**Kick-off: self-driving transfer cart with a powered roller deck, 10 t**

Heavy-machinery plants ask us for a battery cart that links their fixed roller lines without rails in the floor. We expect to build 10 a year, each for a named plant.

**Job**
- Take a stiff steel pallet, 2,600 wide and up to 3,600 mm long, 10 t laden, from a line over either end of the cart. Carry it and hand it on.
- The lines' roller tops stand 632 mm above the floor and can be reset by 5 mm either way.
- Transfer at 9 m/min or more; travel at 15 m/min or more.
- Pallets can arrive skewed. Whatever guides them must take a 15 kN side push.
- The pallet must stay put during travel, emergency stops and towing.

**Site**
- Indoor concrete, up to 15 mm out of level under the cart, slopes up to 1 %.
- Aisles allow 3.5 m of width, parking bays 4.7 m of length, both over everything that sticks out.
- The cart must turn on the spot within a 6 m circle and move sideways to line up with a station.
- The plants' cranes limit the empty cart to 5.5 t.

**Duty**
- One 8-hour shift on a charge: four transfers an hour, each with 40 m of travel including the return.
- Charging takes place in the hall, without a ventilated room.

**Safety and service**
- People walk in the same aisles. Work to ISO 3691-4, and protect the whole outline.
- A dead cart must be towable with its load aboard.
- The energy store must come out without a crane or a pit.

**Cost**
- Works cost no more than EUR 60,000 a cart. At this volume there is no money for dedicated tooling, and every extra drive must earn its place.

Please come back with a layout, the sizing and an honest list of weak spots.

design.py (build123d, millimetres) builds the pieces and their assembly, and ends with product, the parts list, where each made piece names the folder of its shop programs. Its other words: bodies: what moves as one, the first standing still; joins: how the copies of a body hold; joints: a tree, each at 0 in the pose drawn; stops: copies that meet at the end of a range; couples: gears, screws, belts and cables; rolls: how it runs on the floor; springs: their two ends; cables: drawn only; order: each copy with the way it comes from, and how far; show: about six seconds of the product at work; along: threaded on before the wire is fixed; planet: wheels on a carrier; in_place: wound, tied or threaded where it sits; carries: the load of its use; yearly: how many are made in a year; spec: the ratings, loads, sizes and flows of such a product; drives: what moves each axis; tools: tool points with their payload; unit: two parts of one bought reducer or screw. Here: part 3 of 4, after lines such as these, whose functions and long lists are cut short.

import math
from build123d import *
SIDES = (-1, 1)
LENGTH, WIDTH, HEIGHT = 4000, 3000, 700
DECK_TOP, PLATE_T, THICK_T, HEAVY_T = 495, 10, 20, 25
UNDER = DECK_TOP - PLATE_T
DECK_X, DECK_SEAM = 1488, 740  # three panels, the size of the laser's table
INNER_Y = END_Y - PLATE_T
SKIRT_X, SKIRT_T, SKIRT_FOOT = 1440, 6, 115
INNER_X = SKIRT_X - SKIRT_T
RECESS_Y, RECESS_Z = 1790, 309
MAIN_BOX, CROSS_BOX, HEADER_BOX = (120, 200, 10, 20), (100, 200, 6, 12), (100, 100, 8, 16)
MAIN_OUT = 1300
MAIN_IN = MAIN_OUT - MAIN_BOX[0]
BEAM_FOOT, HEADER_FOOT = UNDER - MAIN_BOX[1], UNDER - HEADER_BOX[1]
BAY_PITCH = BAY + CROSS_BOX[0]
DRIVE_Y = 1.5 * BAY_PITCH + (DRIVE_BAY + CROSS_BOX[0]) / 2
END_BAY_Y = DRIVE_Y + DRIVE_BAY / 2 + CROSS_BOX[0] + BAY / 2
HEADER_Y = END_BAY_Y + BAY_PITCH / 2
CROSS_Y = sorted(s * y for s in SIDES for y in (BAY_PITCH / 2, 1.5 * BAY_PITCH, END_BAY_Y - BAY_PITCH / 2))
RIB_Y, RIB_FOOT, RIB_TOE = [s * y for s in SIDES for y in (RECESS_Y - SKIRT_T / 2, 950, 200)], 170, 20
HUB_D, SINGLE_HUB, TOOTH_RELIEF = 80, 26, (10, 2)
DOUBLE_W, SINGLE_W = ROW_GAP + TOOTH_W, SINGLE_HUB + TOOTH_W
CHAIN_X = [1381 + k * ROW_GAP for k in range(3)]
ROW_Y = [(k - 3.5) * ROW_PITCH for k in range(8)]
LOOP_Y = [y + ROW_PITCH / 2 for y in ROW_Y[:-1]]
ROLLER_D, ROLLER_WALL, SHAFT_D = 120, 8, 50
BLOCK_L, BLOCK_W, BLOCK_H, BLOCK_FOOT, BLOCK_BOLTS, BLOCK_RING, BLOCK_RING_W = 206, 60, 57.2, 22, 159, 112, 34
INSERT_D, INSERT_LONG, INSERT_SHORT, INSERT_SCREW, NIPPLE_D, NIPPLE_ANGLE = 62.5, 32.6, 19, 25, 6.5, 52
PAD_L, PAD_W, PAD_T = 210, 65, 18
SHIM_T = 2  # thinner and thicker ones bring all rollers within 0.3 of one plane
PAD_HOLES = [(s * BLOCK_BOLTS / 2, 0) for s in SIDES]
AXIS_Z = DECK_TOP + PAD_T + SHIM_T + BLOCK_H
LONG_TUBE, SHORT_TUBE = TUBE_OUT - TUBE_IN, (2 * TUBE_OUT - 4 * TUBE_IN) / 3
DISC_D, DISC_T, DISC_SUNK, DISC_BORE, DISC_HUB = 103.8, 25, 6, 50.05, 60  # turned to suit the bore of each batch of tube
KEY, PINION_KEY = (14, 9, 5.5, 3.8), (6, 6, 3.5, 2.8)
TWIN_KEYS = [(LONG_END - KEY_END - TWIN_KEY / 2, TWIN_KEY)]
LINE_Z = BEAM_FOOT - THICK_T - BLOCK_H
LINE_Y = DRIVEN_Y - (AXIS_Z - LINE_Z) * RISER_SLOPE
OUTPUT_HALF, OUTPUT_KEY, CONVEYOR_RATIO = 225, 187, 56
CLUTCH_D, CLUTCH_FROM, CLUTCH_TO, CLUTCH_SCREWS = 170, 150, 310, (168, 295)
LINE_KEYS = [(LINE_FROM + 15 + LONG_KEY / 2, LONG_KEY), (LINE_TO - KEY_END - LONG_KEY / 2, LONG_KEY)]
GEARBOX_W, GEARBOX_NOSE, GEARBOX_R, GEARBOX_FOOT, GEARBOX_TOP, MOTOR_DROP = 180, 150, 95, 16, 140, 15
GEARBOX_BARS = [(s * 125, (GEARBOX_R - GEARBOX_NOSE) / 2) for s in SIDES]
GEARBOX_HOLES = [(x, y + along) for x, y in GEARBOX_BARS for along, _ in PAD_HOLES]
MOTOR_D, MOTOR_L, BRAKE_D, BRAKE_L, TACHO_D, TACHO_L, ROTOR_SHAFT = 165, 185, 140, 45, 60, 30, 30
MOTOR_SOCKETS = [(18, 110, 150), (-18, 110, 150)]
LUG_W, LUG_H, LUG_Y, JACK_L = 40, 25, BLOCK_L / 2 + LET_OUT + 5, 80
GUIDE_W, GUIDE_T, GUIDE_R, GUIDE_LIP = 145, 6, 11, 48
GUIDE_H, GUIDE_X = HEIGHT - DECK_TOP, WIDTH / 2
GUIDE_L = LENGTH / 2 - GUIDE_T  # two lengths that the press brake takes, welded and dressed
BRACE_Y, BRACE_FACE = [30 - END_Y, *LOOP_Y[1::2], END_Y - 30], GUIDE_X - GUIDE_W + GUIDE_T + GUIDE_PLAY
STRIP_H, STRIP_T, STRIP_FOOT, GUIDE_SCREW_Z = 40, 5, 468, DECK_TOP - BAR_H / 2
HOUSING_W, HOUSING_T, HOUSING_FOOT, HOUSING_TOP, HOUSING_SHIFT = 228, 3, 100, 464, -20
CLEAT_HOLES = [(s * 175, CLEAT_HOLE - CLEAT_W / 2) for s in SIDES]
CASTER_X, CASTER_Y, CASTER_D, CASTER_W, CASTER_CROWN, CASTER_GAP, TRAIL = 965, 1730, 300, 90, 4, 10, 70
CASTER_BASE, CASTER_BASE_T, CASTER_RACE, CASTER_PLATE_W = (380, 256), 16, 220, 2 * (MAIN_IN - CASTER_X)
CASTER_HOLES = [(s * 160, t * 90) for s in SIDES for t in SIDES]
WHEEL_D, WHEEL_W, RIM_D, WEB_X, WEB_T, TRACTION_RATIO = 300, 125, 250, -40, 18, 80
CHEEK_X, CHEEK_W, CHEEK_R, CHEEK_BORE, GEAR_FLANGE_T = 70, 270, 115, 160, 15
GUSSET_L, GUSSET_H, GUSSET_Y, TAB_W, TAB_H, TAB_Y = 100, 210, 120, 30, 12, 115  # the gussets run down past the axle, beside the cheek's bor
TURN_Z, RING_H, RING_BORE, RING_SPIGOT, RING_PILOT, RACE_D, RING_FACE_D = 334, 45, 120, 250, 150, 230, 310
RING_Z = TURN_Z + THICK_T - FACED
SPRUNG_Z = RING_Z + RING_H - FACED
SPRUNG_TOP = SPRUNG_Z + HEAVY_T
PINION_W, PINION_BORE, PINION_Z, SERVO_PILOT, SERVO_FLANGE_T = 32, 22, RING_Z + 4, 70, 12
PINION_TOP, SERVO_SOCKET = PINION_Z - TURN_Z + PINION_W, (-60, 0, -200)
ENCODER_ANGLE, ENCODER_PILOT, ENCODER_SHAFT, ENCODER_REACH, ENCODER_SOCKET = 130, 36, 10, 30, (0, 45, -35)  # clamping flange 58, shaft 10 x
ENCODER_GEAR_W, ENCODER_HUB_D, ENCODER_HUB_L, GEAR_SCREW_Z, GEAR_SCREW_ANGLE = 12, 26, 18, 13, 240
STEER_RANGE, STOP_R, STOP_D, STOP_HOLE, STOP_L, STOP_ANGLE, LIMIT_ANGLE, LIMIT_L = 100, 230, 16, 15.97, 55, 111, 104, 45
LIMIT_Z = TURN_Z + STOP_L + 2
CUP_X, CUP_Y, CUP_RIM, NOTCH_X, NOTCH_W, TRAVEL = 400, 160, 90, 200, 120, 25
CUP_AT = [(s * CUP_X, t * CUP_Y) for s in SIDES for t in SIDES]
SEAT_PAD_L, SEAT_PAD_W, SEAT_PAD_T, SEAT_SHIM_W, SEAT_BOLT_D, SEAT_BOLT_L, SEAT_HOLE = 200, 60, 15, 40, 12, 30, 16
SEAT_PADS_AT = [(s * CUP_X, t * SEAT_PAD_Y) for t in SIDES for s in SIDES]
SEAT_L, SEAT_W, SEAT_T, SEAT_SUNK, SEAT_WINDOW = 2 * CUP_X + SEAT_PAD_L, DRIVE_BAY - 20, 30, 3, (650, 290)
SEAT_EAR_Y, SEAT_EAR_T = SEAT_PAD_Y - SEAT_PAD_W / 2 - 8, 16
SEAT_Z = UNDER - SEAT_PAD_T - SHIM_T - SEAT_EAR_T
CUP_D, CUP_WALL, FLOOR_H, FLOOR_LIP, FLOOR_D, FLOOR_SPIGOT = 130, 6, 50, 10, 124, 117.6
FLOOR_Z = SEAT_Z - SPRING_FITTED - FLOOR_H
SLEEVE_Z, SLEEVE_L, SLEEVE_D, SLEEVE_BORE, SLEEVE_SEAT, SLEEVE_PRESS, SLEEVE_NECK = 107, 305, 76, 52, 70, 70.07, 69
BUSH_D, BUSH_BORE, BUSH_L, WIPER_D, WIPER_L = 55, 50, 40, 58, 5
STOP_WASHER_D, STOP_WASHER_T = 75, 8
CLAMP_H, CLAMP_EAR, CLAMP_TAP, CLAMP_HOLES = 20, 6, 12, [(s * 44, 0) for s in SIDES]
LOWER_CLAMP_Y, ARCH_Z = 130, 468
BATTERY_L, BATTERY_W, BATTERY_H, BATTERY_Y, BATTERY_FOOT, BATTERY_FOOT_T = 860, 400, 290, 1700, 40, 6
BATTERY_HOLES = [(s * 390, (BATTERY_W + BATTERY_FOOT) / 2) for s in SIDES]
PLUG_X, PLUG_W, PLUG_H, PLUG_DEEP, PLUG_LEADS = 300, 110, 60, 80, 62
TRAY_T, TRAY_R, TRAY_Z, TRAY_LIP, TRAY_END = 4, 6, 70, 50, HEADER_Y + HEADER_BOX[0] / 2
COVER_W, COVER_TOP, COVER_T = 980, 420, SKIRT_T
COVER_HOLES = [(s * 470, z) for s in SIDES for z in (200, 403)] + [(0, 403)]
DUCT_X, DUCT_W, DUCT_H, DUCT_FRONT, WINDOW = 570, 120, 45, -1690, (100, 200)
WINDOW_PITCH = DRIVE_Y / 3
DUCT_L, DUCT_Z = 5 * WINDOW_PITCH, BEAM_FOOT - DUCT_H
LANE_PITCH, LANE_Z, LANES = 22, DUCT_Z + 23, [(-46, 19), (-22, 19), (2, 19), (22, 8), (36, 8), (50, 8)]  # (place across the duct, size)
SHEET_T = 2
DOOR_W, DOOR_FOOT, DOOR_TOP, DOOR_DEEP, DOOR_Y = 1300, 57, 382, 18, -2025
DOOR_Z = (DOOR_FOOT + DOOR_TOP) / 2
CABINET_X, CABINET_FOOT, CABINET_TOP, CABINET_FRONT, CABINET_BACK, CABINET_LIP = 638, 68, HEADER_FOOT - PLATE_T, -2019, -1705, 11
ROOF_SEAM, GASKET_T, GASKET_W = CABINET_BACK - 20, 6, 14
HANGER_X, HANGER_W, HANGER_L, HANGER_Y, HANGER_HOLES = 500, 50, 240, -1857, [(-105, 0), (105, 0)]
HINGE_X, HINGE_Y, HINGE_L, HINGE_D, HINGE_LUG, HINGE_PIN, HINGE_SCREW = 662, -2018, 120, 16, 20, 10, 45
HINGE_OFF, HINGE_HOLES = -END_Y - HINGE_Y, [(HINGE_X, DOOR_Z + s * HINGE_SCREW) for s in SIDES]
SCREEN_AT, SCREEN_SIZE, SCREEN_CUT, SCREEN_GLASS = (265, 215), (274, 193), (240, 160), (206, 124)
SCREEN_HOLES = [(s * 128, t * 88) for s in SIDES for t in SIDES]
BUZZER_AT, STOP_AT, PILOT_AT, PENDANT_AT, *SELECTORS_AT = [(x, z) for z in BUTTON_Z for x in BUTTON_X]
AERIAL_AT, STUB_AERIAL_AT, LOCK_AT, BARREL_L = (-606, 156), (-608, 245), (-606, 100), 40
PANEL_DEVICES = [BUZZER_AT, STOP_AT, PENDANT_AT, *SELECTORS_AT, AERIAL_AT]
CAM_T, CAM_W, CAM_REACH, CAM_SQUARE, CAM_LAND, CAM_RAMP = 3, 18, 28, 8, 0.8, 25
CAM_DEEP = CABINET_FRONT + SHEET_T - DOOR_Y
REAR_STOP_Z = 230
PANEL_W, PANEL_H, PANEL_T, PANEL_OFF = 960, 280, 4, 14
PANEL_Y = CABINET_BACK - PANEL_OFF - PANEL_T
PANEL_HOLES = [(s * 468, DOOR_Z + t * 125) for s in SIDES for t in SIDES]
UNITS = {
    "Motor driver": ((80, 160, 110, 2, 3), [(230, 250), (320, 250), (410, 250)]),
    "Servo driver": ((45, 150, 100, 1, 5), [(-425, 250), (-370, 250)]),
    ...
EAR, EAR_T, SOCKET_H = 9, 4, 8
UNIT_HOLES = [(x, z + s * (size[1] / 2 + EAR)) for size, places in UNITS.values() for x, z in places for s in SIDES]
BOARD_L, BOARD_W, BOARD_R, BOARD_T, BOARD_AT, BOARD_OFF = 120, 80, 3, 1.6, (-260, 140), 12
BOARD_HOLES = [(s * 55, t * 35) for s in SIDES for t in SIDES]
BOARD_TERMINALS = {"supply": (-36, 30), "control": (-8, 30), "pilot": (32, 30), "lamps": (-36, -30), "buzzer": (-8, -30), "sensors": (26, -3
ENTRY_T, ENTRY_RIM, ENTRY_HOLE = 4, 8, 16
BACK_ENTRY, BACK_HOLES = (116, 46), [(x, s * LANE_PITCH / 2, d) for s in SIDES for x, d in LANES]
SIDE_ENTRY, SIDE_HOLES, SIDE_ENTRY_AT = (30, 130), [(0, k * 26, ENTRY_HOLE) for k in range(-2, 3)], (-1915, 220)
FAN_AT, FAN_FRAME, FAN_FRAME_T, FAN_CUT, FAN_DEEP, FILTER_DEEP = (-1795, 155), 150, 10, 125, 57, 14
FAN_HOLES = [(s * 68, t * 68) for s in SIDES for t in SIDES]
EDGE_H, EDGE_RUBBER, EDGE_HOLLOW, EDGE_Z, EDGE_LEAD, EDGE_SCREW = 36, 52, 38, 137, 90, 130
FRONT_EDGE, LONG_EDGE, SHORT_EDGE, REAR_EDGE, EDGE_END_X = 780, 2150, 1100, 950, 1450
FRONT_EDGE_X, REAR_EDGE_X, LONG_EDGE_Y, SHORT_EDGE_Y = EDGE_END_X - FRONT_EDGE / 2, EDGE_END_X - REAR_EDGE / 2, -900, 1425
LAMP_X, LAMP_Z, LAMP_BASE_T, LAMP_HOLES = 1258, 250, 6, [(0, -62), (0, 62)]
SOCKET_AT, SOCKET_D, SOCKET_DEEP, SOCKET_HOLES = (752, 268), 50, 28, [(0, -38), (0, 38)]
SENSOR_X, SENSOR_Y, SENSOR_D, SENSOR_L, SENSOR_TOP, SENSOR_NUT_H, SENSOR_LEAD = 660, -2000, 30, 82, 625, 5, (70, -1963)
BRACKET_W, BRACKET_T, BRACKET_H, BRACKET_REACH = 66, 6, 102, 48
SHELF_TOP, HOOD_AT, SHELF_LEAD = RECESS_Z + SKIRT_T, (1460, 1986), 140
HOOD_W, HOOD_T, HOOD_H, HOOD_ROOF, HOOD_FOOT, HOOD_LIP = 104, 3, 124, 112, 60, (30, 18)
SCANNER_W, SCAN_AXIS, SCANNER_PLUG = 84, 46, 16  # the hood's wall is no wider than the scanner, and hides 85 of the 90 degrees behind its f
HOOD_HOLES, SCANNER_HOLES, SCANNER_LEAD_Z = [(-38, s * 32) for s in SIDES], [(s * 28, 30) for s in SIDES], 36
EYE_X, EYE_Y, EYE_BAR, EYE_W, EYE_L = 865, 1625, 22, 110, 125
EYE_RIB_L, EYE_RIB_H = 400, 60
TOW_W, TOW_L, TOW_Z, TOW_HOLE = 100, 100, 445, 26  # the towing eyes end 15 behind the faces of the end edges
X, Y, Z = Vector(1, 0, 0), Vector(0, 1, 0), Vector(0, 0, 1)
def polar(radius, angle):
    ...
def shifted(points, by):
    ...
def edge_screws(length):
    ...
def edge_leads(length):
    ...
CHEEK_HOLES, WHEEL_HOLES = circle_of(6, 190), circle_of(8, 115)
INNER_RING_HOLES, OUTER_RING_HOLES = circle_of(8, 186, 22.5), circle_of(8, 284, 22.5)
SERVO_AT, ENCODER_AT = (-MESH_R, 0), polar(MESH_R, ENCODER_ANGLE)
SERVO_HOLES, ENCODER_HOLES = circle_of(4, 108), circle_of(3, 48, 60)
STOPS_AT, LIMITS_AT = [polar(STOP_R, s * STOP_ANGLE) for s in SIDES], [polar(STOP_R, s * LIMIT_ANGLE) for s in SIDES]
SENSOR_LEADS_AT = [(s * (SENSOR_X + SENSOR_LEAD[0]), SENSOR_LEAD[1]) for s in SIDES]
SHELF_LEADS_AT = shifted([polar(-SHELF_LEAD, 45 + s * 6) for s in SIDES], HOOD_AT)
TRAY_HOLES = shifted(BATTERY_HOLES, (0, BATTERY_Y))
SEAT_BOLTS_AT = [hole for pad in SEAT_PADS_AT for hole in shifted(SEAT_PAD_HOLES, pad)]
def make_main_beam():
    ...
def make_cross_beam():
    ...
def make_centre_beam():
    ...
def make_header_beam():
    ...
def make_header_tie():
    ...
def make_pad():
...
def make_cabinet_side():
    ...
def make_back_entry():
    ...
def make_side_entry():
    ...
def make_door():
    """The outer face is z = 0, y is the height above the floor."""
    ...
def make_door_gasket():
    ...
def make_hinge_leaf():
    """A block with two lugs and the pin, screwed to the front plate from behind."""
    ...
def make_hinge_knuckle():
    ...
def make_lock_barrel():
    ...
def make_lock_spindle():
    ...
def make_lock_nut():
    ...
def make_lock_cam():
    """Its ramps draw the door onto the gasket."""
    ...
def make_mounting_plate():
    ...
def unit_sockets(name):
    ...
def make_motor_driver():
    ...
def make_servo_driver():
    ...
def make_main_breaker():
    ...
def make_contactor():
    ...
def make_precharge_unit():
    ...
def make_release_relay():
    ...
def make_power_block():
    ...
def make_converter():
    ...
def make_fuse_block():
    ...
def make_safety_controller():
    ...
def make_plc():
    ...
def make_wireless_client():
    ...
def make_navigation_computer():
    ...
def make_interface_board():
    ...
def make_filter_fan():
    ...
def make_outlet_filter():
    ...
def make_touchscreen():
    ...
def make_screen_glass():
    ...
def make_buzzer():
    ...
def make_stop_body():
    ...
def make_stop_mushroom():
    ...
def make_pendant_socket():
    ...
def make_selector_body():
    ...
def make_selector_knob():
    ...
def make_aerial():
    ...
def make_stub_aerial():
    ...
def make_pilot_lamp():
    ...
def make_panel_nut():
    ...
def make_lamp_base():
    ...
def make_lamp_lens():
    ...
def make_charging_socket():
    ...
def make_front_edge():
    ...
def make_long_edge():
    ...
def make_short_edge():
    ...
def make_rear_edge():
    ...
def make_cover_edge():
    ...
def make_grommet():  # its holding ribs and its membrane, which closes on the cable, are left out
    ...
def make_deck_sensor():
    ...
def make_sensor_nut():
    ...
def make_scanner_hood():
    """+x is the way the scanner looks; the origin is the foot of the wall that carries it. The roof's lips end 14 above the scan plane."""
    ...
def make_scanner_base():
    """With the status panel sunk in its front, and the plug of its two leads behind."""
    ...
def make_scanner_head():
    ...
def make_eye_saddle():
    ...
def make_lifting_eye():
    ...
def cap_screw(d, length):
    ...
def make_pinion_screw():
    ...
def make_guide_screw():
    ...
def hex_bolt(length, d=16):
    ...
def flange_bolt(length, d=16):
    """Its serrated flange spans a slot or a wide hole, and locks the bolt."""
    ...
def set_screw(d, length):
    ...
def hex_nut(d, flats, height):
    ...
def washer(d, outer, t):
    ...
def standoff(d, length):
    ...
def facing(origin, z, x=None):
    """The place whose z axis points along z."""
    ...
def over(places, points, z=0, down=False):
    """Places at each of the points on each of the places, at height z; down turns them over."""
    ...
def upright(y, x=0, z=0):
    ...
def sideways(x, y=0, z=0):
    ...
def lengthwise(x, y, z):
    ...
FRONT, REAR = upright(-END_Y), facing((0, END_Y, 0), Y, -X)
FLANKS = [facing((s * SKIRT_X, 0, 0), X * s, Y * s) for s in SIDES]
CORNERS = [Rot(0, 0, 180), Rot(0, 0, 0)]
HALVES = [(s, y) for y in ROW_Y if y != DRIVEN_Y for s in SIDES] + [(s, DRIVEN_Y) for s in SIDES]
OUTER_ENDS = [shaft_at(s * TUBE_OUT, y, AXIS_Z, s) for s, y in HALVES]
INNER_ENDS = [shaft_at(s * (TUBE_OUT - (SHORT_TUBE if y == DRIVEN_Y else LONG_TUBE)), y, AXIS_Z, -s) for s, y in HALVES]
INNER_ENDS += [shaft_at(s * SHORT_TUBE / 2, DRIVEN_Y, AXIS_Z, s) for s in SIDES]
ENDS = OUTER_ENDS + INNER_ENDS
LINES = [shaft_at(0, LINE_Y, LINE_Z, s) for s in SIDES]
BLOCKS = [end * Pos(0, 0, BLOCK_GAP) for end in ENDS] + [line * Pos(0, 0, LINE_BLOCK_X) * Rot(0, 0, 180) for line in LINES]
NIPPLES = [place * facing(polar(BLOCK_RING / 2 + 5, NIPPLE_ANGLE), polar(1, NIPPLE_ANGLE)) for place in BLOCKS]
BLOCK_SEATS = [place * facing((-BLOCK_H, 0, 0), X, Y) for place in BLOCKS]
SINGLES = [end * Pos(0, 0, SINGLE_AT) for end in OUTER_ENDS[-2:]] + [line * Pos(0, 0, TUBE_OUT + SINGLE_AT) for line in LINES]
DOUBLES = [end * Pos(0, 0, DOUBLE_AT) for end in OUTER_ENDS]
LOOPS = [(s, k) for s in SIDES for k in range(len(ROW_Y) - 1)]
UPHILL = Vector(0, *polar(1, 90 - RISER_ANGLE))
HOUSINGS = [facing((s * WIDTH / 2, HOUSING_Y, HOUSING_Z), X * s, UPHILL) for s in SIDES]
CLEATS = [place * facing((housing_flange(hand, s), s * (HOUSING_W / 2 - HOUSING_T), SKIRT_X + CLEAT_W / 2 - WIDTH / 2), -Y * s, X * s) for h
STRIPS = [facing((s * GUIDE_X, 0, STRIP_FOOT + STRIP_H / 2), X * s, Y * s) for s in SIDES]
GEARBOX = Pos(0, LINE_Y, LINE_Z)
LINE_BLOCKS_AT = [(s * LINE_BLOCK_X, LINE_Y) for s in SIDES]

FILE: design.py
NUT_BARS = [lengthwise(x, y, BEAM_FOOT) for x, y in LINE_BLOCKS_AT] + [GEARBOX * lengthwise(x, y, GEARBOX_TOP + THICK_T) for x, y in GEARBOX_BARS]
LUGS = [upright(y + LUG_Y + THICK_T, x, BEAM_FOOT - THICK_T - LUG_H / 2) for x, y in LINE_BLOCKS_AT]
BATTERY, COVER = Pos(0, BATTERY_Y, TRAY_Z + TRAY_T), REAR * Pos(0, 0, COVER_T)
CASTERS = [Pos(s * CASTER_X, t * CASTER_Y, 0) for t in SIDES for s in SIDES]
CASTER_WHEELS = [place * sideways(s * (CASTER_W + CASTER_GAP) / 2, TRAIL, CASTER_D / 2) for place in CASTERS for s in SIDES]
DRIVES = [Pos(0, s * DRIVE_Y, 0) for s in SIDES]
AXLES = [place * facing((0, 0, WHEEL_D / 2), X, -Z) for place in DRIVES]
MOTORS = [facing((0, LINE_Y - GEARBOX_NOSE, LINE_Z - MOTOR_DROP), -Y, -Z)] + [axle * Pos(0, 0, CHEEK_X + THICK_T + GEAR_FLANGE_T) for axle in AXLES]
SERVOS = [place * Pos(*SERVO_AT, TURN_Z) for place in DRIVES]
ENCODERS = [place * Location((*ENCODER_AT, TURN_Z), ENCODER_ANGLE - 180) for place in DRIVES]
ENCODER_GEARS = over(ENCODERS, [(0, 0)], ENCODER_REACH - ENCODER_HUB_L)
GEAR_SCREWS = [gear * facing((*polar(ENCODER_SHAFT / 2 + 8, GEAR_SCREW_ANGLE), GEAR_SCREW_Z), polar(1, GEAR_SCREW_ANGLE)) for gear in ENCODER_GEARS]
SEATS = over(DRIVES, [(0, 0)], SEAT_Z)
SLEEVE_ENDS = over(DRIVES, CUP_AT, SLEEVE_Z) + over(DRIVES, CUP_AT, SLEEVE_Z + SLEEVE_L, True)
CLAMPS = over(DRIVES, [(0, s * LOWER_CLAMP_Y) for s in SIDES], TURN_Z, True) + over([seat * lengthwise(s * CUP_X, 0, 0) for seat in SEATS for s in SIDES], [(0, 0)], 0, True)
HOODS = [corner * Location((*HOOD_AT, SHELF_TOP), 45) for corner in CORNERS]
EYES = [Location((s * EYE_X, t * EYE_Y, DECK_TOP), 90 + 90 * t) for t in SIDES for s in SIDES]
LAMPS = over([FRONT, REAR], [(s * LAMP_X, LAMP_Z) for s in SIDES])
SENSORS = [corner * Pos(s * SENSOR_X, SENSOR_Y, 0) for corner in CORNERS[::-1] for s in SIDES]
DOOR, PANEL = upright(DOOR_Y), upright(PANEL_Y)
LOCK, SCREEN, BOARD = DOOR * Pos(*LOCK_AT), DOOR * Pos(*SCREEN_AT), PANEL * Pos(*BOARD_AT, BOARD_OFF - PANEL_T)
STOPS = [DOOR * Pos(*STOP_AT), COVER * Pos(0, REAR_STOP_Z)]
FILTERS = [facing((s * CABINET_X, *FAN_AT), X * s, Y * s) for s in SIDES]
HINGE = Pos(HINGE_X, HINGE_Y, DOOR_Z - HINGE_L / 2)
FRONT_EDGES = over([FRONT], [(s * FRONT_EDGE_X, EDGE_Z) for s in SIDES])
LONG_EDGES, SHORT_EDGES = ([flank * Pos(s * y, EDGE_Z) for s, flank in zip(SIDES, FLANKS)] for y in (LONG_EDGE_Y, SHORT_EDGE_Y))
REAR_EDGES, COVER_EDGE = over([REAR], [(-s * REAR_EDGE_X, EDGE_Z) for s in SIDES]), COVER * Pos(0, EDGE_Z)
GROMMETS = [(wall, place) for wall, places in (
    *[(deck, over([corner], SENSOR_LEADS_AT, DECK_TOP)) for deck, corner in zip(("Rear deck-1", "Front deck-1"), CORNERS)],
    ("Front plate-1", over(FRONT_EDGES, edge_leads(FRONT_EDGE), -PLATE_T, True) + over(LAMPS[:2], [(0, 0)], -PLATE_T, True)),
    ("Rear plate-1", over(REAR_EDGES, edge_leads(REAR_EDGE), -PLATE_T, True) + over(LAMPS[2:], [(0, 0)], -PLATE_T, True)),
    *[(f"{side} front skirt-1", over([edge], edge_leads(LONG_EDGE), -SKIRT_T, True)) for side, edge in zip(("Left", "Right"), LONG_EDGES)],
    *[(f"{side} rear skirt-1", over([edge], edge_leads(SHORT_EDGE), -SKIRT_T, True)) for side, edge in zip(("Left", "Right"), SHORT_EDGES)],
    *[(f"Scanner shelf-{n}", over([corner], SHELF_LEADS_AT, SHELF_TOP)) for n, corner in enumerate(CORNERS, 1)],
    ("Battery cover-1", over([COVER_EDGE], edge_leads(COVER_W), -COVER_T, True))) for place in places]


def copies(piece, places):
    return [place * piece for place in places]


def units(name):
    return over([PANEL], UNITS[name][1])


def keyed(places, middle, d=SHAFT_D, key=KEY):
    return [place * Pos(d / 2 - key[2], 0, middle) for place in places]


if __name__ == "__main__":
    assembly = Compound(children=[
        *copies(make_main_beam(), [lengthwise(s * (MAIN_IN + MAIN_OUT) / 2, 0, (BEAM_FOOT + UNDER) / 2) for s in SIDES]),  # Main beam
        *copies(make_cross_beam(), [Pos(0, y, (BEAM_FOOT + UNDER) / 2) for y in CROSS_Y]),  # Cross beam
        *copies(make_centre_beam(), [lengthwise(0, y, (BEAM_FOOT + UNDER) / 2) for y in (-BAY_PITCH, 0)]),  # Centre beam
        *copies(make_header_beam(), [Pos(0, s * HEADER_Y, (HEADER_FOOT + UNDER) / 2) for s in SIDES]),  # Header beam
        *copies(make_header_tie(), [lengthwise(0, s * END_BAY_Y, (HEADER_FOOT + UNDER) / 2) for s in SIDES]),  # Header tie
        *copies(make_towing_eye(), [corner * Pos(0, HEADER_Y + HEADER_BOX[0] / 2, TOW_Z) for corner in CORNERS]),  # Towing eye
        *copies(make_caster_plate(), [Location((s * CASTER_X, t * END_BAY_Y, HEADER_FOOT), 90 - 90 * t) for t in SIDES for s in SIDES]),  # Caster plate
        *copies(make_seat_pad(), over(DRIVES, SEAT_PADS_AT, UNDER - SEAT_PAD_T)),  # Seat pad
        Pos(0, BAY_PITCH, LINE_Z + GEARBOX_TOP) * make_motor_plate(),  # Motor plate-1
        Pos(0, 0, UNDER) * make_front_deck(),  # Front deck-1
        Pos(0, 0, UNDER) * make_middle_deck(),  # Middle deck-1
        Pos(0, 0, UNDER) * make_rear_deck(),  # Rear deck-1
        *copies(make_eye_rib(), [lengthwise(s * EYE_X, t * END_BAY_Y, UNDER - EYE_RIB_H) for t in SIDES for s in SIDES]),  # Eye rib
        *copies(make_skirt_rib(), [corner * upright(y + SKIRT_T / 2) for corner in CORNERS for y in RIB_Y]),  # Skirt rib
        *copies(make_guide_brace(), [corner * upright(y + THICK_T / 2) for corner in CORNERS for y in BRACE_Y]),  # Guide brace

        *copies(make_line_shelf(), [Pos(0, LINE_Y, BEAM_FOOT) * Rot(0, 180, 0), Pos(0, LINE_Y, BEAM_FOOT - THICK_T)]),  # Line shelf
        *copies(make_jack_lug(), LUGS),  # Jack lug
        sideways(-SKIRT_X) * make_left_front_skirt(),  # Left front skirt-1
        sideways(-SKIRT_X) * make_left_rear_skirt(),  # Left rear skirt-1
        sideways(INNER_X) * make_right_front_skirt(),  # Right front skirt-1
        sideways(INNER_X) * make_right_rear_skirt(),  # Right rear skirt-1
        FRONT * Pos(0, 0, -PLATE_T) * make_front_plate(),  # Front plate-1
        REAR * Pos(0, 0, -PLATE_T) * make_rear_plate(),  # Rear plate-1
        *copies(make_scanner_shelf(), over(CORNERS, [(0, 0)], RECESS_Z)),  # Scanner shelf
        *copies(make_edge_bar(), [corner * sideways(DECK_X, 0, GUIDE_SCREW_Z) for corner in CORNERS]),  # Edge bar
        *copies(make_cleat(), CLEATS),  # Cleat
        *copies(make_hanger(), [lengthwise(s * HANGER_X, HANGER_Y, CABINET_TOP) for s in SIDES]),  # Hanger
        *copies(make_pad(), over(BLOCK_SEATS[:-2], [(0, 0)], -SHIM_T - PAD_T)),  # Pad
        *copies(make_chain_rail(), [lengthwise(s * CHAIN_X[k % 2], LOOP_Y[k], DECK_TOP) for s, k in LOOPS]),  # Chain rail
        *copies(make_cable_duct(), [Pos(s * DUCT_X, DUCT_FRONT + k * DUCT_L, DUCT_Z) for s in SIDES for k in (0.5, 1.5)]),  # Cable duct
        *copies(make_sensor_bracket(), over(SENSORS, [(0, 0)], DECK_TOP)),  # Sensor bracket
        *copies(make_eye_saddle(), EYES),  # Eye saddle
        *copies(make_lifting_eye(), over(EYES, [(0, 0)], EYE_BAR / 2)),  # Lifting eye

        *copies(make_guide_cover(), [corner * Pos(GUIDE_X, s * GUIDE_L / 2, DECK_TOP) for corner in CORNERS for s in SIDES]),  # Guide cover
        *copies(make_guide_cap(), [corner * upright(y, GUIDE_X - GUIDE_W / 2, DECK_TOP) for corner in CORNERS for y in (-GUIDE_L, LENGTH / 2)]),  # Guide cap
        *copies(make_lap_strip(), STRIPS),  # Lap strip
        *copies(make_guide_screw(), over(STRIPS, STRIP_HOLES, STRIP_T)),  # Guide screw
        HOUSINGS[0] * make_left_housing(),  # Left housing-1
        HOUSINGS[1] * make_right_housing(),  # Right housing-1
        *copies(cap_screw(8, 12), over(CLEATS, CLEAT_HOLES, -HOUSING_T, True)),  # Housing screw

        *copies(make_long_tube(), over(OUTER_ENDS[:-2], [(0, 0)], -LONG_TUBE / 2)),  # Long tube
        *copies(make_short_tube(), over(OUTER_ENDS[-2:] + INNER_ENDS[-1:], [(0, 0)], -SHORT_TUBE / 2)),  # Short tube
        *copies(make_end_disc(), over(ENDS, [(0, 0)], -DISC_SUNK - DISC_T)),  # End disc
        *copies(make_roller_shaft(), OUTER_ENDS[:-2]),  # Roller shaft
        *copies(make_driven_shaft(), OUTER_ENDS[-2:]),  # Driven shaft
        INNER_ENDS[-1] * make_idler_shaft(),  # Idler shaft-1
        *copies(make_shim(), over(BLOCK_SEATS[:-2], [(0, 0)], -SHIM_T)),  # Shim
        *copies(make_pillow_block(), BLOCKS),  # Pillow block
        *copies(make_bearing_insert(), BLOCKS),  # Bearing insert
        *copies(make_grease_cap(), NIPPLES),  # Grease cap
        *copies(set_screw(10, 8), [place * facing((SHAFT_D / 2 + 8, 0, -INSERT_SCREW), X) for place in BLOCKS]),  # Insert screw
        *copies(flange_bolt(40), over(BLOCK_SEATS[:-2], PAD_HOLES, BLOCK_FOOT)),  # Block bolt
        *copies(flange_bolt(60), over(BLOCK_SEATS[-2:], PAD_HOLES, BLOCK_FOOT)),  # Line bolt
        *copies(make_nut_bar(), NUT_BARS),  # Nut bar
        *copies(hex_bolt(JACK_L, 12), over(LUGS, JACK_HOLE, LUG_Y + THICK_T - BLOCK_L / 2 - JACK_L, True)),  # Jack screw
        *copies(hex_nut(12, 18, 10.8), over(LUGS, JACK_HOLE, 0, True)),  # Jack nut
        *copies(make_double_sprocket(), DOUBLES),  # Double sprocket
        *copies(make_single_sprocket(), SINGLES),  # Single sprocket
        *copies(make_long_key(), keyed(DOUBLES[:-2], DOUBLE_W / 2) + keyed(LINES, OUTPUT_KEY) + [key for middle, _ in LINE_KEYS for key in keyed(LINES, middle)]),  # Long key
        *copies(make_twin_key(), keyed(OUTER_ENDS[-2:], TWIN_KEYS[0][0])),  # Twin key
        *copies(set_screw(10, 16), [place * upright(-SHAFT_D / 2 - 16, 0, z) for places, z in ((DOUBLES, DOUBLE_W / 2), (SINGLES, SINGLE_HUB / 2)) for place in places]),  # Sprocket screw
        *copies(make_loop_chain(), [sideways(s * CHAIN_X[k % 2], ROW_Y[k], AXIS_Z) for s, k in LOOPS]),  # Loop chain
        *copies(make_riser_chain(), [facing((s * CHAIN_X[2], LINE_Y, LINE_Z), X, UPHILL) for s in SIDES]),  # Riser chain
        *copies(make_line_shaft(), LINES),  # Line shaft
        GEARBOX * make_conveyor_gearbox(),  # Conveyor gearbox-1
        LINES[1] * make_output_shaft(),  # Output shaft-1
        *copies(make_slip_clutch(), LINES),  # Slip clutch
        *copies(set_screw(10, 16), [line * facing((-SHAFT_D / 2 - 16, 0, z), -X) for z in CLUTCH_SCREWS for line in LINES]),  # Line screw
        MOTORS[0] * make_motor_stator(),  # Conveyor stator-1
        MOTORS[0] * make_conveyor_rotor(),  # Conveyor rotor-1
        MOTORS[0] * Pos(0, 0, MOTOR_L) * make_motor_brake(),  # Conveyor brake-1
        MOTORS[0] * Pos(0, 0, MOTOR_L + BRAKE_L) * make_motor_encoder(),  # Conveyor encoder-1
        *copies(hex_bolt(55), over([GEARBOX], GEARBOX_HOLES, GEARBOX_TOP - GEARBOX_FOOT, True)),  # Gearbox bolt

        *copies(make_caster_base(), CASTERS),  # Caster base
        *copies(make_caster_fork(), CASTERS),  # Caster fork
        *copies(make_caster_wheel(), CASTER_WHEELS),  # Caster wheel
        *copies(make_caster_tyre(), CASTER_WHEELS),  # Caster tyre
        *copies(hex_bolt(40), over(CASTERS, CASTER_HOLES, HEADER_FOOT - CASTER_BASE_T, True)),  # Caster bolt

        *copies(make_spring_seat(), SEATS),  # Spring seat
        *copies(make_seat_shim(), over(SEATS, SEAT_PADS_AT, SEAT_EAR_T)),  # Seat shim
        *copies(flange_bolt(SEAT_BOLT_L, SEAT_BOLT_D), over(SEATS, SEAT_BOLTS_AT, 0, True)),  # Seat bolt
        *copies(make_sprung_plate(), over(DRIVES, [(0, 0)], SPRUNG_Z)),  # Sprung plate
        *copies(make_spring_cup(), over(DRIVES, CUP_AT, FLOOR_Z + FLOOR_LIP)),  # Spring cup
        *copies(make_cup_floor(), over(DRIVES, CUP_AT, FLOOR_Z)),  # Cup floor
        *copies(make_guide_sleeve(), over(DRIVES, CUP_AT, SLEEVE_Z)),  # Guide sleeve
        *copies(make_guide_bush(), over(SLEEVE_ENDS, [(0, 0)], WIPER_L)),  # Guide bush
        *copies(make_wiper(), SLEEVE_ENDS),  # Wiper
        *copies(make_spring(), over(DRIVES, CUP_AT, FLOOR_Z + FLOOR_H)),  # Spring
        *copies(make_guide_post(), over(DRIVES, CUP_AT, SEAT_Z + SEAT_SUNK)),  # Guide post
        *copies(make_stop_washer(), over(DRIVES, CUP_AT, SLEEVE_Z - TRAVEL - STOP_WASHER_T)),  # Stop washer
        *copies(hex_bolt(35), over(DRIVES, CUP_AT, SLEEVE_Z - TRAVEL - STOP_WASHER_T, True)),  # Post bolt
        *copies(make_cable_clamp(), CLAMPS),  # Cable clamp
        *copies(cap_screw(6, 16), over(CLAMPS, CLAMP_HOLES, CLAMP_EAR)),  # Clamp screw
        *copies(make_stop_pin(), over(DRIVES, STOPS_AT, SPRUNG_TOP - STOP_L) + over(DRIVES, [(STOP_R, 0)], TURN_Z)),  # Stop pin
        *copies(make_limit_switch(), over(DRIVES, LIMITS_AT, LIMIT_Z)),  # Limit switch
        *copies(hex_nut(12, 18, 6), over(DRIVES, LIMITS_AT, SPRUNG_TOP)),  # Limit nut
        *copies(make_gear_ring(), over(DRIVES, [(0, 0)], RING_Z)),  # Gear ring
        *copies(make_inner_ring(), over(DRIVES, [(0, 0)], RING_Z)),  # Inner ring
        *copies(cap_screw(12, 45), over(DRIVES, OUTER_RING_HOLES, SPRUNG_TOP)),  # Outer ring screw
        *copies(cap_screw(12, 40), over(DRIVES, INNER_RING_HOLES, RING_Z + RING_H - 18)),  # Inner ring screw
        *copies(make_turning_plate(), over(DRIVES, [(0, 0)], TURN_Z)),  # Turning plate
        *copies(make_cheek(), over(AXLES, [(0, 0)], CHEEK_X)),  # Cheek
        *copies(make_gusset(), [place * upright(s * (GUSSET_Y + PLATE_T / 2) + PLATE_T / 2, CHEEK_X + THICK_T, TURN_Z) for place in DRIVES for s in SIDES]),  # Gusset
        *copies(make_wheel_gearbox(), over(AXLES, [(0, 0)], CHEEK_X + THICK_T)),  # Wheel gearbox
        *copies(make_wheel_flange(), over(AXLES, [(0, 0)], CHEEK_X + THICK_T)),  # Wheel flange
        *copies(make_motor_stator(), MOTORS[1:]),  # Traction stator
        *copies(make_traction_rotor(), MOTORS[1:]),  # Traction rotor
        *copies(make_motor_brake(), over(MOTORS[1:], [(0, 0)], MOTOR_L)),  # Traction brake
        *copies(make_motor_encoder(), over(MOTORS[1:], [(0, 0)], MOTOR_L + BRAKE_L)),  # Traction encoder
        *copies(cap_screw(12, 35), over(MOTORS[1:], CHEEK_HOLES)),  # Cheek screw
        *copies(make_wheel_hub(), AXLES),  # Wheel hub
        *copies(make_drive_tyre(), AXLES),  # Drive tyre
        *copies(cap_screw(12, 35), over(AXLES, WHEEL_HOLES, WEB_X - WEB_T, True)),  # Wheel screw
        *copies(make_steering_gearbox(), SERVOS),  # Steering gearbox
        *copies(make_steering_shaft(), SERVOS),  # Steering shaft
        *copies(make_steering_stator(), SERVOS),  # Steering stator
        *copies(make_steering_rotor(), SERVOS),  # Steering rotor
        *copies(cap_screw(8, 30), over(SERVOS, SERVO_HOLES, -SERVO_FLANGE_T, True)),  # Servo screw
        *copies(make_pinion(), over(SERVOS, [(0, 0)], PINION_Z - TURN_Z)),  # Pinion
        *copies(make_pinion_key(), keyed(SERVOS, PINION_Z - TURN_Z + PINION_W / 2, PINION_BORE, PINION_KEY)),  # Pinion key
        *copies(washer(6.4, 30, 1.5), over(SERVOS, [(0, 0)], PINION_TOP)),  # Pinion washer
        *copies(make_pinion_screw(), over(SERVOS, [(0, 0)], PINION_TOP + 1.5)),  # Pinion screw
        *copies(make_steering_encoder(), ENCODERS),  # Steering encoder
        *copies(make_encoder_shaft(), ENCODERS),  # Encoder shaft
        *copies(cap_screw(4, 25), over(ENCODERS, ENCODER_HOLES, THICK_T)),  # Encoder screw
        *copies(make_encoder_gear(), ENCODER_GEARS),  # Encoder gear
        *copies(set_screw(4, 8), GEAR_SCREWS),  # Gear screw

        Pos(0, 0, 0) * make_battery_tray(),  # Battery tray-1
        *copies(hex_nut(12, 19, 10), over([Pos(0, 0, TRAY_Z)], TRAY_HOLES, 0, True)),  # Weld nut
        BATTERY * make_battery(),  # Battery-1
        *copies(cap_screw(12, 20), over([BATTERY], BATTERY_HOLES, BATTERY_FOOT_T)),  # Battery screw
        REAR * make_battery_cover(),  # Battery cover-1
        *copies(cap_screw(8, 16), over([COVER], COVER_HOLES)),  # Cover screw

        Pos(0, 0, 0) * make_cabinet_shell(),  # Cabinet shell-1
        Pos(0, 0, 0) * make_cabinet_roof(),  # Cabinet roof-1
        *copies(make_cabinet_side(), [sideways(-CABINET_X), sideways(CABINET_X - SHEET_T)]),  # Cabinet side
        *copies(cap_screw(8, 12), over([Pos(0, 0, CABINET_TOP - SHEET_T)], CABINET_SCREWS, 0, True)),  # Cabinet screw
        *copies(make_back_entry(), [upright(CABINET_BACK + ENTRY_T, *at) * Rot(0, 0, 90 - 90 * s) for s, at in zip(SIDES, BACK_ENTRY_AT)]),  # Back entry
        *copies(make_side_entry(), over([sideways(-CABINET_X - ENTRY_T), sideways(CABINET_X)], [SIDE_ENTRY_AT])),  # Side entry
        FILTERS[0] * make_outlet_filter(),  # Outlet filter-1
        FILTERS[1] * make_filter_fan(),  # Filter fan-1
        *copies(cap_screw(4, 8), over(FILTERS, FAN_HOLES, -SHEET_T, True)),  # Filter screw
        *copies(standoff(6, PANEL_OFF), over([upright(CABINET_BACK)], PANEL_HOLES)),  # Panel standoff
        PANEL * Pos(0, 0, -PANEL_T) * make_mounting_plate(),  # Mounting plate-1
        *copies(cap_screw(6, 12), over([PANEL], PANEL_HOLES)),  # Panel screw
        *copies(make_motor_driver(), units("Motor driver")),  # Motor driver
        *copies(make_servo_driver(), units("Servo driver")),  # Servo driver
        *copies(make_main_breaker(), units("Main breaker")),  # Main breaker
        *copies(make_contactor(), units("Contactor")),  # Contactor
        *copies(make_precharge_unit(), units("Precharge unit")),  # Precharge unit
        *copies(make_release_relay(), units("Release relay")),  # Release relay
        *copies(make_power_block(), units("Power block")),  # Power block
        *copies(make_converter(), units("Converter")),  # Converter
        *copies(make_fuse_block(), units("Fuse block")),  # Fuse block
        *copies(make_safety_controller(), units("Safety controller")),  # Safety controller
        *copies(make_plc(), units("PLC")),  # PLC
        *copies(make_wireless_client(), units("Wireless client")),  # Wireless client
        *copies(make_navigation_computer(), units("Navigation computer")),  # Navigation computer
        *copies(cap_screw(4, 8), over([PANEL], UNIT_HOLES, EAR_T)),  # Unit screw
        *copies(standoff(3, BOARD_OFF), over([BOARD], BOARD_HOLES, -BOARD_OFF)),  # Board standoff
        BOARD * make_interface_board(),  # Interface board-1
        *copies(cap_screw(3, 8), over([BOARD], BOARD_HOLES, BOARD_T)),  # Board screw

        DOOR * make_door(),  # Door-1
        DOOR * Pos(0, (CABINET_FOOT + CABINET_TOP) / 2, -SHEET_T - GASKET_T) * make_door_gasket(),  # Door gasket-1
        HINGE * make_hinge_leaf(),  # Hinge leaf-1
        HINGE * make_hinge_knuckle(),  # Hinge knuckle-1
        *copies(cap_screw(8, 20), over([FRONT], HINGE_HOLES, -PLATE_T, True)),  # Hinge screw
        LOCK * make_lock_barrel(),  # Lock barrel-1
        LOCK * make_lock_spindle(),  # Lock spindle-1
        LOCK * Pos(0, 0, -SHEET_T - 4) * make_lock_nut(),  # Lock nut-1
        LOCK * Pos(0, 0, -CAM_DEEP - CAM_T) * make_lock_cam(),  # Lock cam-1
        LOCK * Pos(0, 0, -CAM_DEEP - CAM_T - 1) * washer(4.3, 12, 1),  # Cam washer-1
        LOCK * Pos(0, 0, -CAM_DEEP - CAM_T - 1) * Rot(180, 0, 0) * cap_screw(4, 8),  # Cam screw-1
        SCREEN * make_touchscreen(),  # Touchscreen-1
        SCREEN * make_screen_glass(),  # Screen glass-1
        *copies(cap_screw(4, 8), over([SCREEN], SCREEN_HOLES, -SHEET_T, True)),  # Screen screw
        DOOR * Pos(*BUZZER_AT) * make_buzzer(),  # Buzzer-1
        *copies(make_stop_body(), STOPS),  # Stop body
        *copies(make_stop_mushroom(), STOPS),  # Stop mushroom
        DOOR * Pos(*PENDANT_AT) * make_pendant_socket(),  # Pendant socket-1
        *copies(make_selector_body(), over([DOOR], SELECTORS_AT)),  # Selector body
        *copies(make_selector_knob(), over([DOOR], SELECTORS_AT)),  # Selector knob
        DOOR * Pos(*AERIAL_AT) * make_aerial(),  # Aerial-1
        DOOR * Pos(*STUB_AERIAL_AT) * make_stub_aerial(),  # Stub aerial-1
        DOOR * Pos(*PILOT_AT) * make_pilot_lamp(),  # Pilot lamp-1
        *copies(make_panel_nut(), over([DOOR], PANEL_DEVICES, -SHEET_T, True) + over(STOPS[1:], [(0, 0)], -COVER_T, True)),  # Panel nut
        *copies(hex_nut(10, 16, 5), over([DOOR], [PILOT_AT, STUB_AERIAL_AT], -SHEET_T, True)),  # Small nut

        *copies(make_lamp_base(), LAMPS),  # Lamp base
        *copies(make_lamp_lens(), LAMPS),  # Lamp lens
        *copies(cap_screw(4, 16), over(LAMPS, LAMP_HOLES, LAMP_BASE_T)),  # Lamp screw
        FRONT * Pos(*SOCKET_AT) * make_charging_socket(),  # Charging socket-1
        *copies(cap_screw(6, 16), over([FRONT], shifted(SOCKET_HOLES, SOCKET_AT), -PLATE_T, True)),  # Socket screw
        *copies(make_front_edge(), FRONT_EDGES),  # Front edge
        *copies(make_long_edge(), LONG_EDGES),  # Long edge
        *copies(make_short_edge(), SHORT_EDGES),  # Short edge
        *copies(make_rear_edge(), REAR_EDGES),  # Rear edge
        COVER_EDGE * make_cover_edge(),  # Cover edge-1
        *copies(cap_screw(6, 16), over([COVER_EDGE], edge_screws(COVER_W), -COVER_T, True)),  # Cover edge screw
        *copies(cap_screw(6, 20), over(FRONT_EDGES, edge_screws(FRONT_EDGE), -PLATE_T, True) + over(REAR_EDGES, edge_screws(REAR_EDGE), -PLATE_T, True)),  # End edge screw
        *copies(cap_screw(6, 16), over(LONG_EDGES, edge_screws(LONG_EDGE), -SKIRT_T, True) + over(SHORT_EDGES, edge_screws(SHORT_EDGE), -SKIRT_T, True)),  # Side edge screw
        *copies(make_grommet(), [place for _, place in GROMMETS]),  # Grommet
        *copies(make_deck_sensor(), over(SENSORS, [(0, 0)], SENSOR_TOP)),  # Deck sensor
        *copies(make_sensor_nut(), [place * Pos(0, 0, DECK_TOP + BRACKET_H + z) for z in (0, -BRACKET_T - SENSOR_NUT_H) for place in SENSORS]),  # Sensor nut
        *copies(make_scanner_hood(), HOODS),  # Scanner hood
        *copies(make_scanner_base(), HOODS),  # Scanner base
        *copies(make_scanner_head(), HOODS),  # Scanner head

        *copies(cap_screw(6, 10), over([hood * sideways(-HOOD_T) for hood in HOODS], SCANNER_HOLES, 0, True)),  # Scanner screw
        *copies(cap_screw(5, 8), over(HOODS, HOOD_HOLES, HOOD_T)),  # Hood screw
    ])


# The product

YELLOW, GREY, BLACK, DRIVE_BLUE = "#fadc14 paint", "#e2e5ec paint", "#1c1c1e paint", "#35506e paint"
S235, S355, C45, DC01 = "mild steel S235", "structural steel S355", "steel C45", "steel DC01"
BLOCK_UNIT = "UCP210 pillow block bearing"
CONVEYOR_UNIT = "bevel-helical gearbox 56:1, output shaft 50 on both sides, with brake motor 48 V 2.2 kW 1500 rpm and encoder"
TRACTION_UNIT = "planetary wheel gearbox 80:1 with brake motor 48 V 2.5 kW 1500 rpm and encoder, brake set to 10 N m"
STEERING_UNIT = "planetary gearbox 50:1 with servo motor 48 V 750 W 3000 rpm, brake and encoder"
CASTER_UNIT = f"twin-wheel swivel castor 300 x 90, trail {TRAIL}, crowned polyurethane 70 Shore D on cast steel, 5 t rolling, 7.5 t standing"
WHEEL_UNIT = "drive wheel 300 x 125, 2.5 t, polyurethane on cast steel"
RING_UNIT, ENCODER_UNIT = "four-point slewing bearing, external gear module 3, 108 teeth", "multiturn absolute encoder 58, CANopen, 24 V"
EYE_UNIT, HINGE_UNIT, LOCK_UNIT = "weld-on lifting ring 5 t", "heavy door hinge 120, pin 10, with a weld-on leaf", "quarter-turn cam lock M16"
SCREEN_UNIT, SCANNER_UNIT, LAMP_UNIT = "touchscreen 10 inch 24 V 7 W", "safety laser scanner 270 degrees with Ethernet scan data, 24 V 5 W", "flashing LED warning lamp 24 V 2 W"
STOP_UNIT, SELECTOR_UNIT = "emergency stop switch 22 mm, two break contacts, 24 V", "selector switch 22 mm, two channels, 24 V"
AXES = ("front", "rear")


def made(material, finish, *pieces):
    return {name: {"folder": name.lower().replace(" ", "_"), "material": material, "finish": finish} for name in pieces}


def bought(name, finish, grams, **more):
    return {"bought": name, "finish": finish, "grams": grams, **more}


def standard(name, *pieces, finish="blackened steel"):
    return {piece: {"bought": name, "finish": finish} for piece in pieces}


def thread(d, pitch, start, end, male=False):
    return {"male": male, "d": d, "pitch": pitch, "from": list(start), "to": list(end)}


def tapped(d, pitch, at, z0, z1):
    return [thread(d, pitch, (*p, z0), (*p, z1)) for p in at]


def barrel(d, pitch, length):
    return [thread(d, pitch, (0, 0, 0), (0, 0, -length), True)]


def edge_unit(length, deep):
    return bought(f"safety edge {EDGE_H} x {deep} x {length} with its carrier rail, two-wire 24 V", "#262628 plastic", round(0.02 * deep * length), threads=tapped(6, 1, edge_screws(length), 0, 14))


def names(piece, last, first=1):
    return [f"{piece}-{k}" for k in range(first, last + 1)]


def share(piece, count, n):
    """The n-th set of count copies."""
    return names(piece, n * count, (n - 1) * count + 1)


def nth(n, *pieces):
    return [f"{piece}-{n}" for piece in pieces]


def put(things, way, travel):
    return {"put": things if isinstance(things, list) else [things], "from": [round(v, 5) for v in way], "travel": travel}


def group(name, first, *steps):
    return {"group": name, "steps": [{"put": first if isinstance(first, list) else [first]}, *steps]}


def hinge(name, on, at, axis, **more):
    return {"name": name, "type": "hinge", "on": on, "moves": name, "at": list(at), "axis": list(axis), **more}


def axis_of(place):
    return place.z_axis.direction


def roller_ends(n):
    return (n, n + len(HALVES)) if n <= len(HALVES) else (len(ENDS) - 1, len(ENDS))


def tube_of(n):
    return f"Long tube-{n}" if n <= 14 else f"Short tube-{n - 14}"


def shaft_of(n):
    return f"Roller shaft-{n}" if n <= 14 else f"Driven shaft-{n - 14}" if n <= 16 else "Idler shaft-1"


def roller_of(side, row):
    return HALVES.index((side, ROW_Y[row])) + 1


def sprockets_of(n):
    """What roller n carries: a key, then each sprocket with its set screw."""
    if n <= 14:
        return nth(n, "Long key", "Double sprocket", "Sprocket screw")
    return [f"Twin key-{n - 14}", *nth(n, "Double sprocket", "Sprocket screw"), f"Single sprocket-{n - 14}", f"Sprocket screw-{n + 2}"] * (n <= 16)


def clamps_of(k):
    """The k-th pair of cable clamps, and their screws."""
    return share("Cable clamp", 2, k), share("Clamp screw", 4, k)


def grommets_in(wall):
    return [f"Grommet-{n}" for n, (home, _) in enumerate(GROMMETS, 1) if home == wall]


def block_steps(n, way, travel):
    return [put(nth(n, "Pillow block", "Bearing insert"), way, travel), put(f"Insert screw-{n}", BLOCKS[n - 1].x_axis.direction, 15), put(f"Grease cap-{n}", axis_of(NIPPLES[n - 1]), 10)]


def sprocket_steps(parts, way):
    moves = {"key": (Z, 20), "sprocket": (way, 120), "screw": (Y * way.X, 42)}
    return [put(part, *moves[part.split()[-1].split("-")[0]]) for part in parts]


def roller_steps(n):
    ends = [(e, axis_of(ENDS[e - 1])) for e in roller_ends(n)]
    spool = group(f"spool {n}", shaft_of(n), *[put(f"End disc-{e}", way, 270) for e, way in ends])
    steps = [step for e, way in ends for step in block_steps(e, way, 220)] + sprocket_steps(sprockets_of(n), ends[0][1])
    through = put(f"@spool {n}", ends[0][1], (LONG_TUBE if n <= 14 else SHORT_TUBE) + 70)
    return [spool, group(f"roller {n}", tube_of(n), through, *steps), put(f"@roller {n}", Z, 200)]


def sleeve_ends(piece, n):
    """The lower and the upper ones of drive unit n."""
    return share(piece, 4, n), share(piece, 4, n + 2)


def drive_steps(n):
    return [
        group(f"carrier {n}", f"Sprung plate-{n}", put(share("Spring cup", 4, n), -Z, 50), put(share("Cup floor", 4, n), -Z, 50), put(share("Guide sleeve", 4, n), -Z, 200),
              *[put(parts, Z * s, 70) for piece in ("Guide bush", "Wiper") for s, parts in zip(SIDES, sleeve_ends(piece, n))],
              put(share("Stop pin", 2, n), -Z, 30), put(share("Limit switch", 2, n), Z, 35), put(share("Limit nut", 2, n), Z, 20)),
        group(f"servo {n}", nth(n, "Steering gearbox", "Steering shaft", "Steering stator", "Steering rotor"), put(f"Pinion key-{n}", X, 10),
              *[put(part, Z, 40) for part in nth(n, "Pinion", "Pinion washer", "Pinion screw")]),
        group(f"cheek {n}", f"Cheek-{n}", put(share("Gusset", 2, n), X, 30)),
        group(f"drive {n}", f"Turning plate-{n}", put(f"@cheek {n}", -Z, 30), put(f"Stop pin-{4 + n}", Z, 30),
              *[put(parts, -Z, 30) for parts in clamps_of(n)],
              put(nth(n, "Wheel gearbox", "Wheel flange", "Traction stator", "Traction rotor", "Traction brake", "Traction encoder"), X, 320), put(share("Cheek screw", 6, n), X, 300),
              put(nth(n, "Wheel hub", "Drive tyre"), -X, 330), put(share("Wheel screw", 8, n), -X, 45),
              put(nth(n, "Steering encoder", "Encoder shaft"), -Z, 60), put(share("Encoder screw", 3, n), Z, 40),
              put(nth(n, "Gear ring", "Inner ring"), Z, 50), put(share("Inner ring screw", 8, n), Z, 70),
              put(f"Encoder gear-{n}", Z, 45), put(f"Gear screw-{n}", axis_of(GEAR_SCREWS[n - 1]), 20),
              put(f"@servo {n}", -Z, 70), *[put(screw, -Z, 35) for screw in share("Servo screw", 4, n)],
              put(f"@carrier {n}", Z, 300), put(share("Outer ring screw", 8, n), Z, 50), put(share("Spring", 4, n), Z, 170)),
        group(f"seat {n}", f"Spring seat-{n}", put(share("Seat shim", 4, n), Z, 20), *[put(parts, -Z, 30) for parts in clamps_of(n + 2)]),
        put(f"@seat {n}", -Z, 420), put(share("Seat bolt", 8, n), -Z, 40),
        put(share("Guide post", 4, n), -Z, 40), put(f"@drive {n}", -Z, 420), put(share("Stop washer", 4, n), -Z, 30), put(share("Post bolt", 4, n), -Z, 60)]


def spot(place, *point):
    return (place * Pos(*point)).position


def cable(d, corners, finish="black rubber", on=()):
    """Straight runs with bends of over three diameters at the corners; on gives the bodies of the first points, the frame has the rest."""
    corners, bodies = [Vector(p) for p in corners], [*on, *["frame"] * len(corners)]
    ways = [(b - a).normalized() for a, b in zip(corners, corners[1:])]
    through = [(bodies[0], corners[0], ways[0])]
    for body, p, a, b in zip(bodies[1:], corners[1:], ways, ways[1:]):
        back = 3.2 * d * math.tan(math.radians(a.get_angle(b) / 2))
        through += [(body, p - a * back, a), (body, p + b * back, b)] * (back > 0.01)
    through.append((bodies[len(ways)], corners[-1], ways[-1]))
    return {"d": d, "finish": finish, "through": [[body, [round(v, 2) for v in p], [round(v, 4) for v in way]] for body, p, way in through]}


def plug(name, n, socket):
    return spot(units(name)[n - 1], *unit_sockets(name)[socket], UNITS[name][0][2] + SOCKET_H)


def terminal(name):
    return spot(BOARD, *BOARD_TERMINALS[name], BOARD_T + 4)


def to_plug(start, end, d):
    """Across the front of the cabinet's units, square where there is room to bend, and into a socket."""
    square = min(abs(start.X - end.X), abs(start.Z - end.Z)) > 7 * d
    return [start, *[(end.X, start.Y, start.Z)] * square, (end.X, start.Y, end.Z), end]


def jumper(d, start, end, finish="black rubber"):
    return cable(d, [start, *to_plug(Vector(start.X, min(start.Y, end.Y) - 4 * d - 8, start.Z), end, d)], finish)


def looped(start, name, socket, order):
    """The ends of the leads that run from start to the same socket of one unit after the other."""
    stops = [start, *(plug(name, n, socket) for n in order)]
    return zip(stops, stops[1:])


def lane(side, k):
    """x and z of the k-th of the twelve cables in a duct; the first six lie on its floor."""
    return side * (DUCT_X + BACK_HOLES[k][0]), LANE_Z + BACK_HOLES[k][1]


def down_duct(side, k, y, end, d):
    """From y along the duct, through the cabinet's back, to a socket."""
    x, z = lane(side, k)
    return [(x, y, z), *to_plug(Vector(x, -1905 - 4 * k, z), end, d)]


def through_side(side, k, end, d):
    y, z = SIDE_ENTRY_AT[0], SIDE_ENTRY_AT[1] + SIDE_HOLES[k][1]
    step = abs(z - end.Z) > 7 * d
    return [(side * (CABINET_X + 45), y, z), *[(end.X, y, z)] * step, *([(end.X, y, end.Z)] if step else [(side * 520, y, z), (end.X, y, end.Z)]), end]


def under_seat(n, side, k, y, end, d):
    """From above the sprung plate through a clamp under the spring seat, and down into the duct."""
    high = SEAT_Z - CLAMP_H / 2
    points = [spot(DRIVES[n - 1], *p) for p in ((side * NOTCH_X, y, ARCH_Z), (side * (CUP_X - 110), y, high), (lane(side, k)[0], y, high))]
    return [*points, *down_duct(side, k, points[-1].Y, end, d)]


def drive_lead(n, d, start, bore, side, k, end, finish):
    """From a socket on the turning fork, through a clamp and up the slewing ring's bore, then in an arch to the frame.
    The 0.6 m between the clamps takes the twist of the steering range and the travel of the springs."""
    (x, y), low, way = bore, TURN_Z - CLAMP_H / 2, start[-1][1]
    fork = [*start, (x, way, start[-1][2]), (x, way, low), (x, y, low)]
    points = [spot(DRIVES[n - 1], *p) for p in (*fork, (x, y, ARCH_Z))]
    return cable(d, [*points, *under_seat(n, side, k, y, end, d)], finish, [f"{AXES[n - 1]} steering"] * len(fork))


def drive_leads(n):
    """Motor, its brake and encoder, steering servo, steering encoder; the front unit's lie on top in the ducts."""
    power, signal, servo, encoder = (spot(DRIVES[n - 1].inverse() * place, *socket) for place, socket in (
        (MOTORS[n], MOTOR_SOCKETS[0]), (MOTORS[n], MOTOR_SOCKETS[1]), (SERVOS[n - 1], SERVO_SOCKET), (ENCODERS[n - 1], ENCODER_SOCKET)))
    k, out = 12 - 6 * n, encoder + Vector(*polar(25, ENCODER_ANGLE - 90))
    return [drive_lead(n, d, [tuple(p) for p in start], *more) for d, start, *more in (
        (19, [power, power + X * 62, power + (62, 124, 0)], (12, 0), 1, k, plug("Motor driver", n, 0), ORANGE),
        (8, [signal, signal + X * 35, signal + (35, 75, 0)], (28, 26), 1, k + 3, plug("Motor driver", n, 1), SIGNAL),
        (10, [servo, servo - X * 40, servo + (-40, -120, 0), servo + (90, -205, 0)], (-12, -16), -1, k, plug("Servo driver", n, 0), ORANGE),
        (6, [encoder, out, out - Z * 60], (-12, 20), -1, k + 1, plug("Servo driver", n, 1), SIGNAL))]


def limit_lead(n, s):
    """It is tied down on the sprung plate where it passes under the spring seat, and rises in the seat's window."""
    k, (x, out), y, top, low = 15 - 6 * n + (s > 0), LIMITS_AT[s > 0], s * 29, LIMIT_Z + LIMIT_L, SPRUNG_TOP + 2.2
    tied = [(x, out, top), (x, out, top + 14), (x - 30, out, top + 14), (x - 70, out, low), (15 - NOTCH_X, out, low), (15 - NOTCH_X, s * 110, low)]
    rise = [spot(DRIVES[n - 1], *p) for p in (*tied, (30 - NOTCH_X, y, ARCH_Z))]
    return cable(4, [*rise, *under_seat(n, -1, k, y, plug("PLC", 1, 2 * n - 2 + (s > 0)), 4)], on=[f"{AXES[n - 1]} carrier"] * len(tied))


def conveyor_lead(d, socket, k, z, end, finish):
    start, y = spot(MOTORS[0], *MOTOR_SOCKETS[socket]), DUCT_FRONT + 4.5 * WINDOW_PITCH + 20
    return cable(d, [start, start - Y * 90, (start.X, y, z), (lane(1, k)[0], y, z), *down_duct(1, k, y, end, d)], finish)


def battery_lead(d, side, k, end, finish):
    """From a side of the battery's plug, round the end of the tray, into a duct."""
    y = BATTERY_Y + BATTERY_W / 2 + PLUG_LEADS
    return cable(d, [(PLUG_X + side * PLUG_W / 2, y, lane(side, k)[1]), *down_duct(side, k, y, end, d)], finish)


def past_caster(s, t, z, gap):
    """Along an end plate, outside the circle that a caster sweeps."""
    return [(s * (CASTER_X + along), t * (INNER_Y - gap), z) for along in (170, -130)]


def from_scanner(n, k, z):
    s, across = SIDES[n - 1], -4 * SIDES[k]
    hole = spot(CORNERS[n - 1], *SHELF_LEADS_AT[k], SHELF_TOP + SCANNER_LEAD_Z)
    return [*[spot(HOODS[n - 1], x, across, SCANNER_LEAD_Z) for x in (-SCANNER_PLUG, -SCANNER_PLUG - 20)], hole, (hole.X, hole.Y, z), *past_caster(s, s, z, 42 - 8 * k)]


def scanner_leads(k, finish):
    """k is 0 for the safety leads of both scanners, and 1 for their Ethernet leads."""
    unit, entry, way = ("Safety controller", "Navigation computer")[k], 4 - k, 10 - 2 * k
    front, rear = from_scanner(1, k, SIDE_ENTRY_AT[1] + SIDE_HOLES[entry][1]), from_scanner(2, k, lane(1, way)[1])
    return [cable(6, front + through_side(-1, entry, plug(unit, 1, 0), 6), finish), cable(6, rear + down_duct(1, way, rear[-1][1], plug(unit, 1, 3), 6), finish)]


def sensor_lead(s, t):
    """Down through the deck; t is -1 at the control end."""
    foot, hole, z = (s * SENSOR_X, -t * SENSOR_Y), (s * (SENSOR_X + SENSOR_LEAD[0]), -t * SENSOR_LEAD[1]), DECK_TOP + 18
    return [(*foot, SENSOR_TOP - SENSOR_L), (*foot, z), (*hole, z), (*hole, 340)]


def edge_link(a, b):
    """From the back of one safety edge to the next, inside the skirts."""
    return cable(4, [a.position, spot(a, 0, 0, -35), spot(b, 0, 0, -35), b.position])


def edge_end(place, length, way):
    return max(over([place], edge_leads(length)), key=lambda p: p.position.dot(way))


def door_lead(d, at, k, end, depth=BARREL_L):
    """From a device's back along the door, and past the hinge in a hanging loop that is tied at both tops."""
    start, z, (y0, y1), (x0, x1), low = spot(DOOR, *at, -depth), 320 + 4 * k, (-1965, -1950), (560 + 4 * k, 490 - 4 * k), 150 - 4 * k
    run = [start, (start.X, y0, start.Z), (start.X, y0, z), (x0, y0, z), (x0, y0, low)]
    return cable(d, [*run, (x1, y1, low), *to_plug(Vector(x1, y1, z), end, d)], on=["door"] * len(run))


ORANGE, RED, SIGNAL, ETHERNET = "#e8701a plastic", "#c0281e plastic", "#77797d plastic", "#2e7d4a plastic"

product = {
    "name": "Roller-deck transfer cart (AGV), 10 t",
    "yearly": 10,
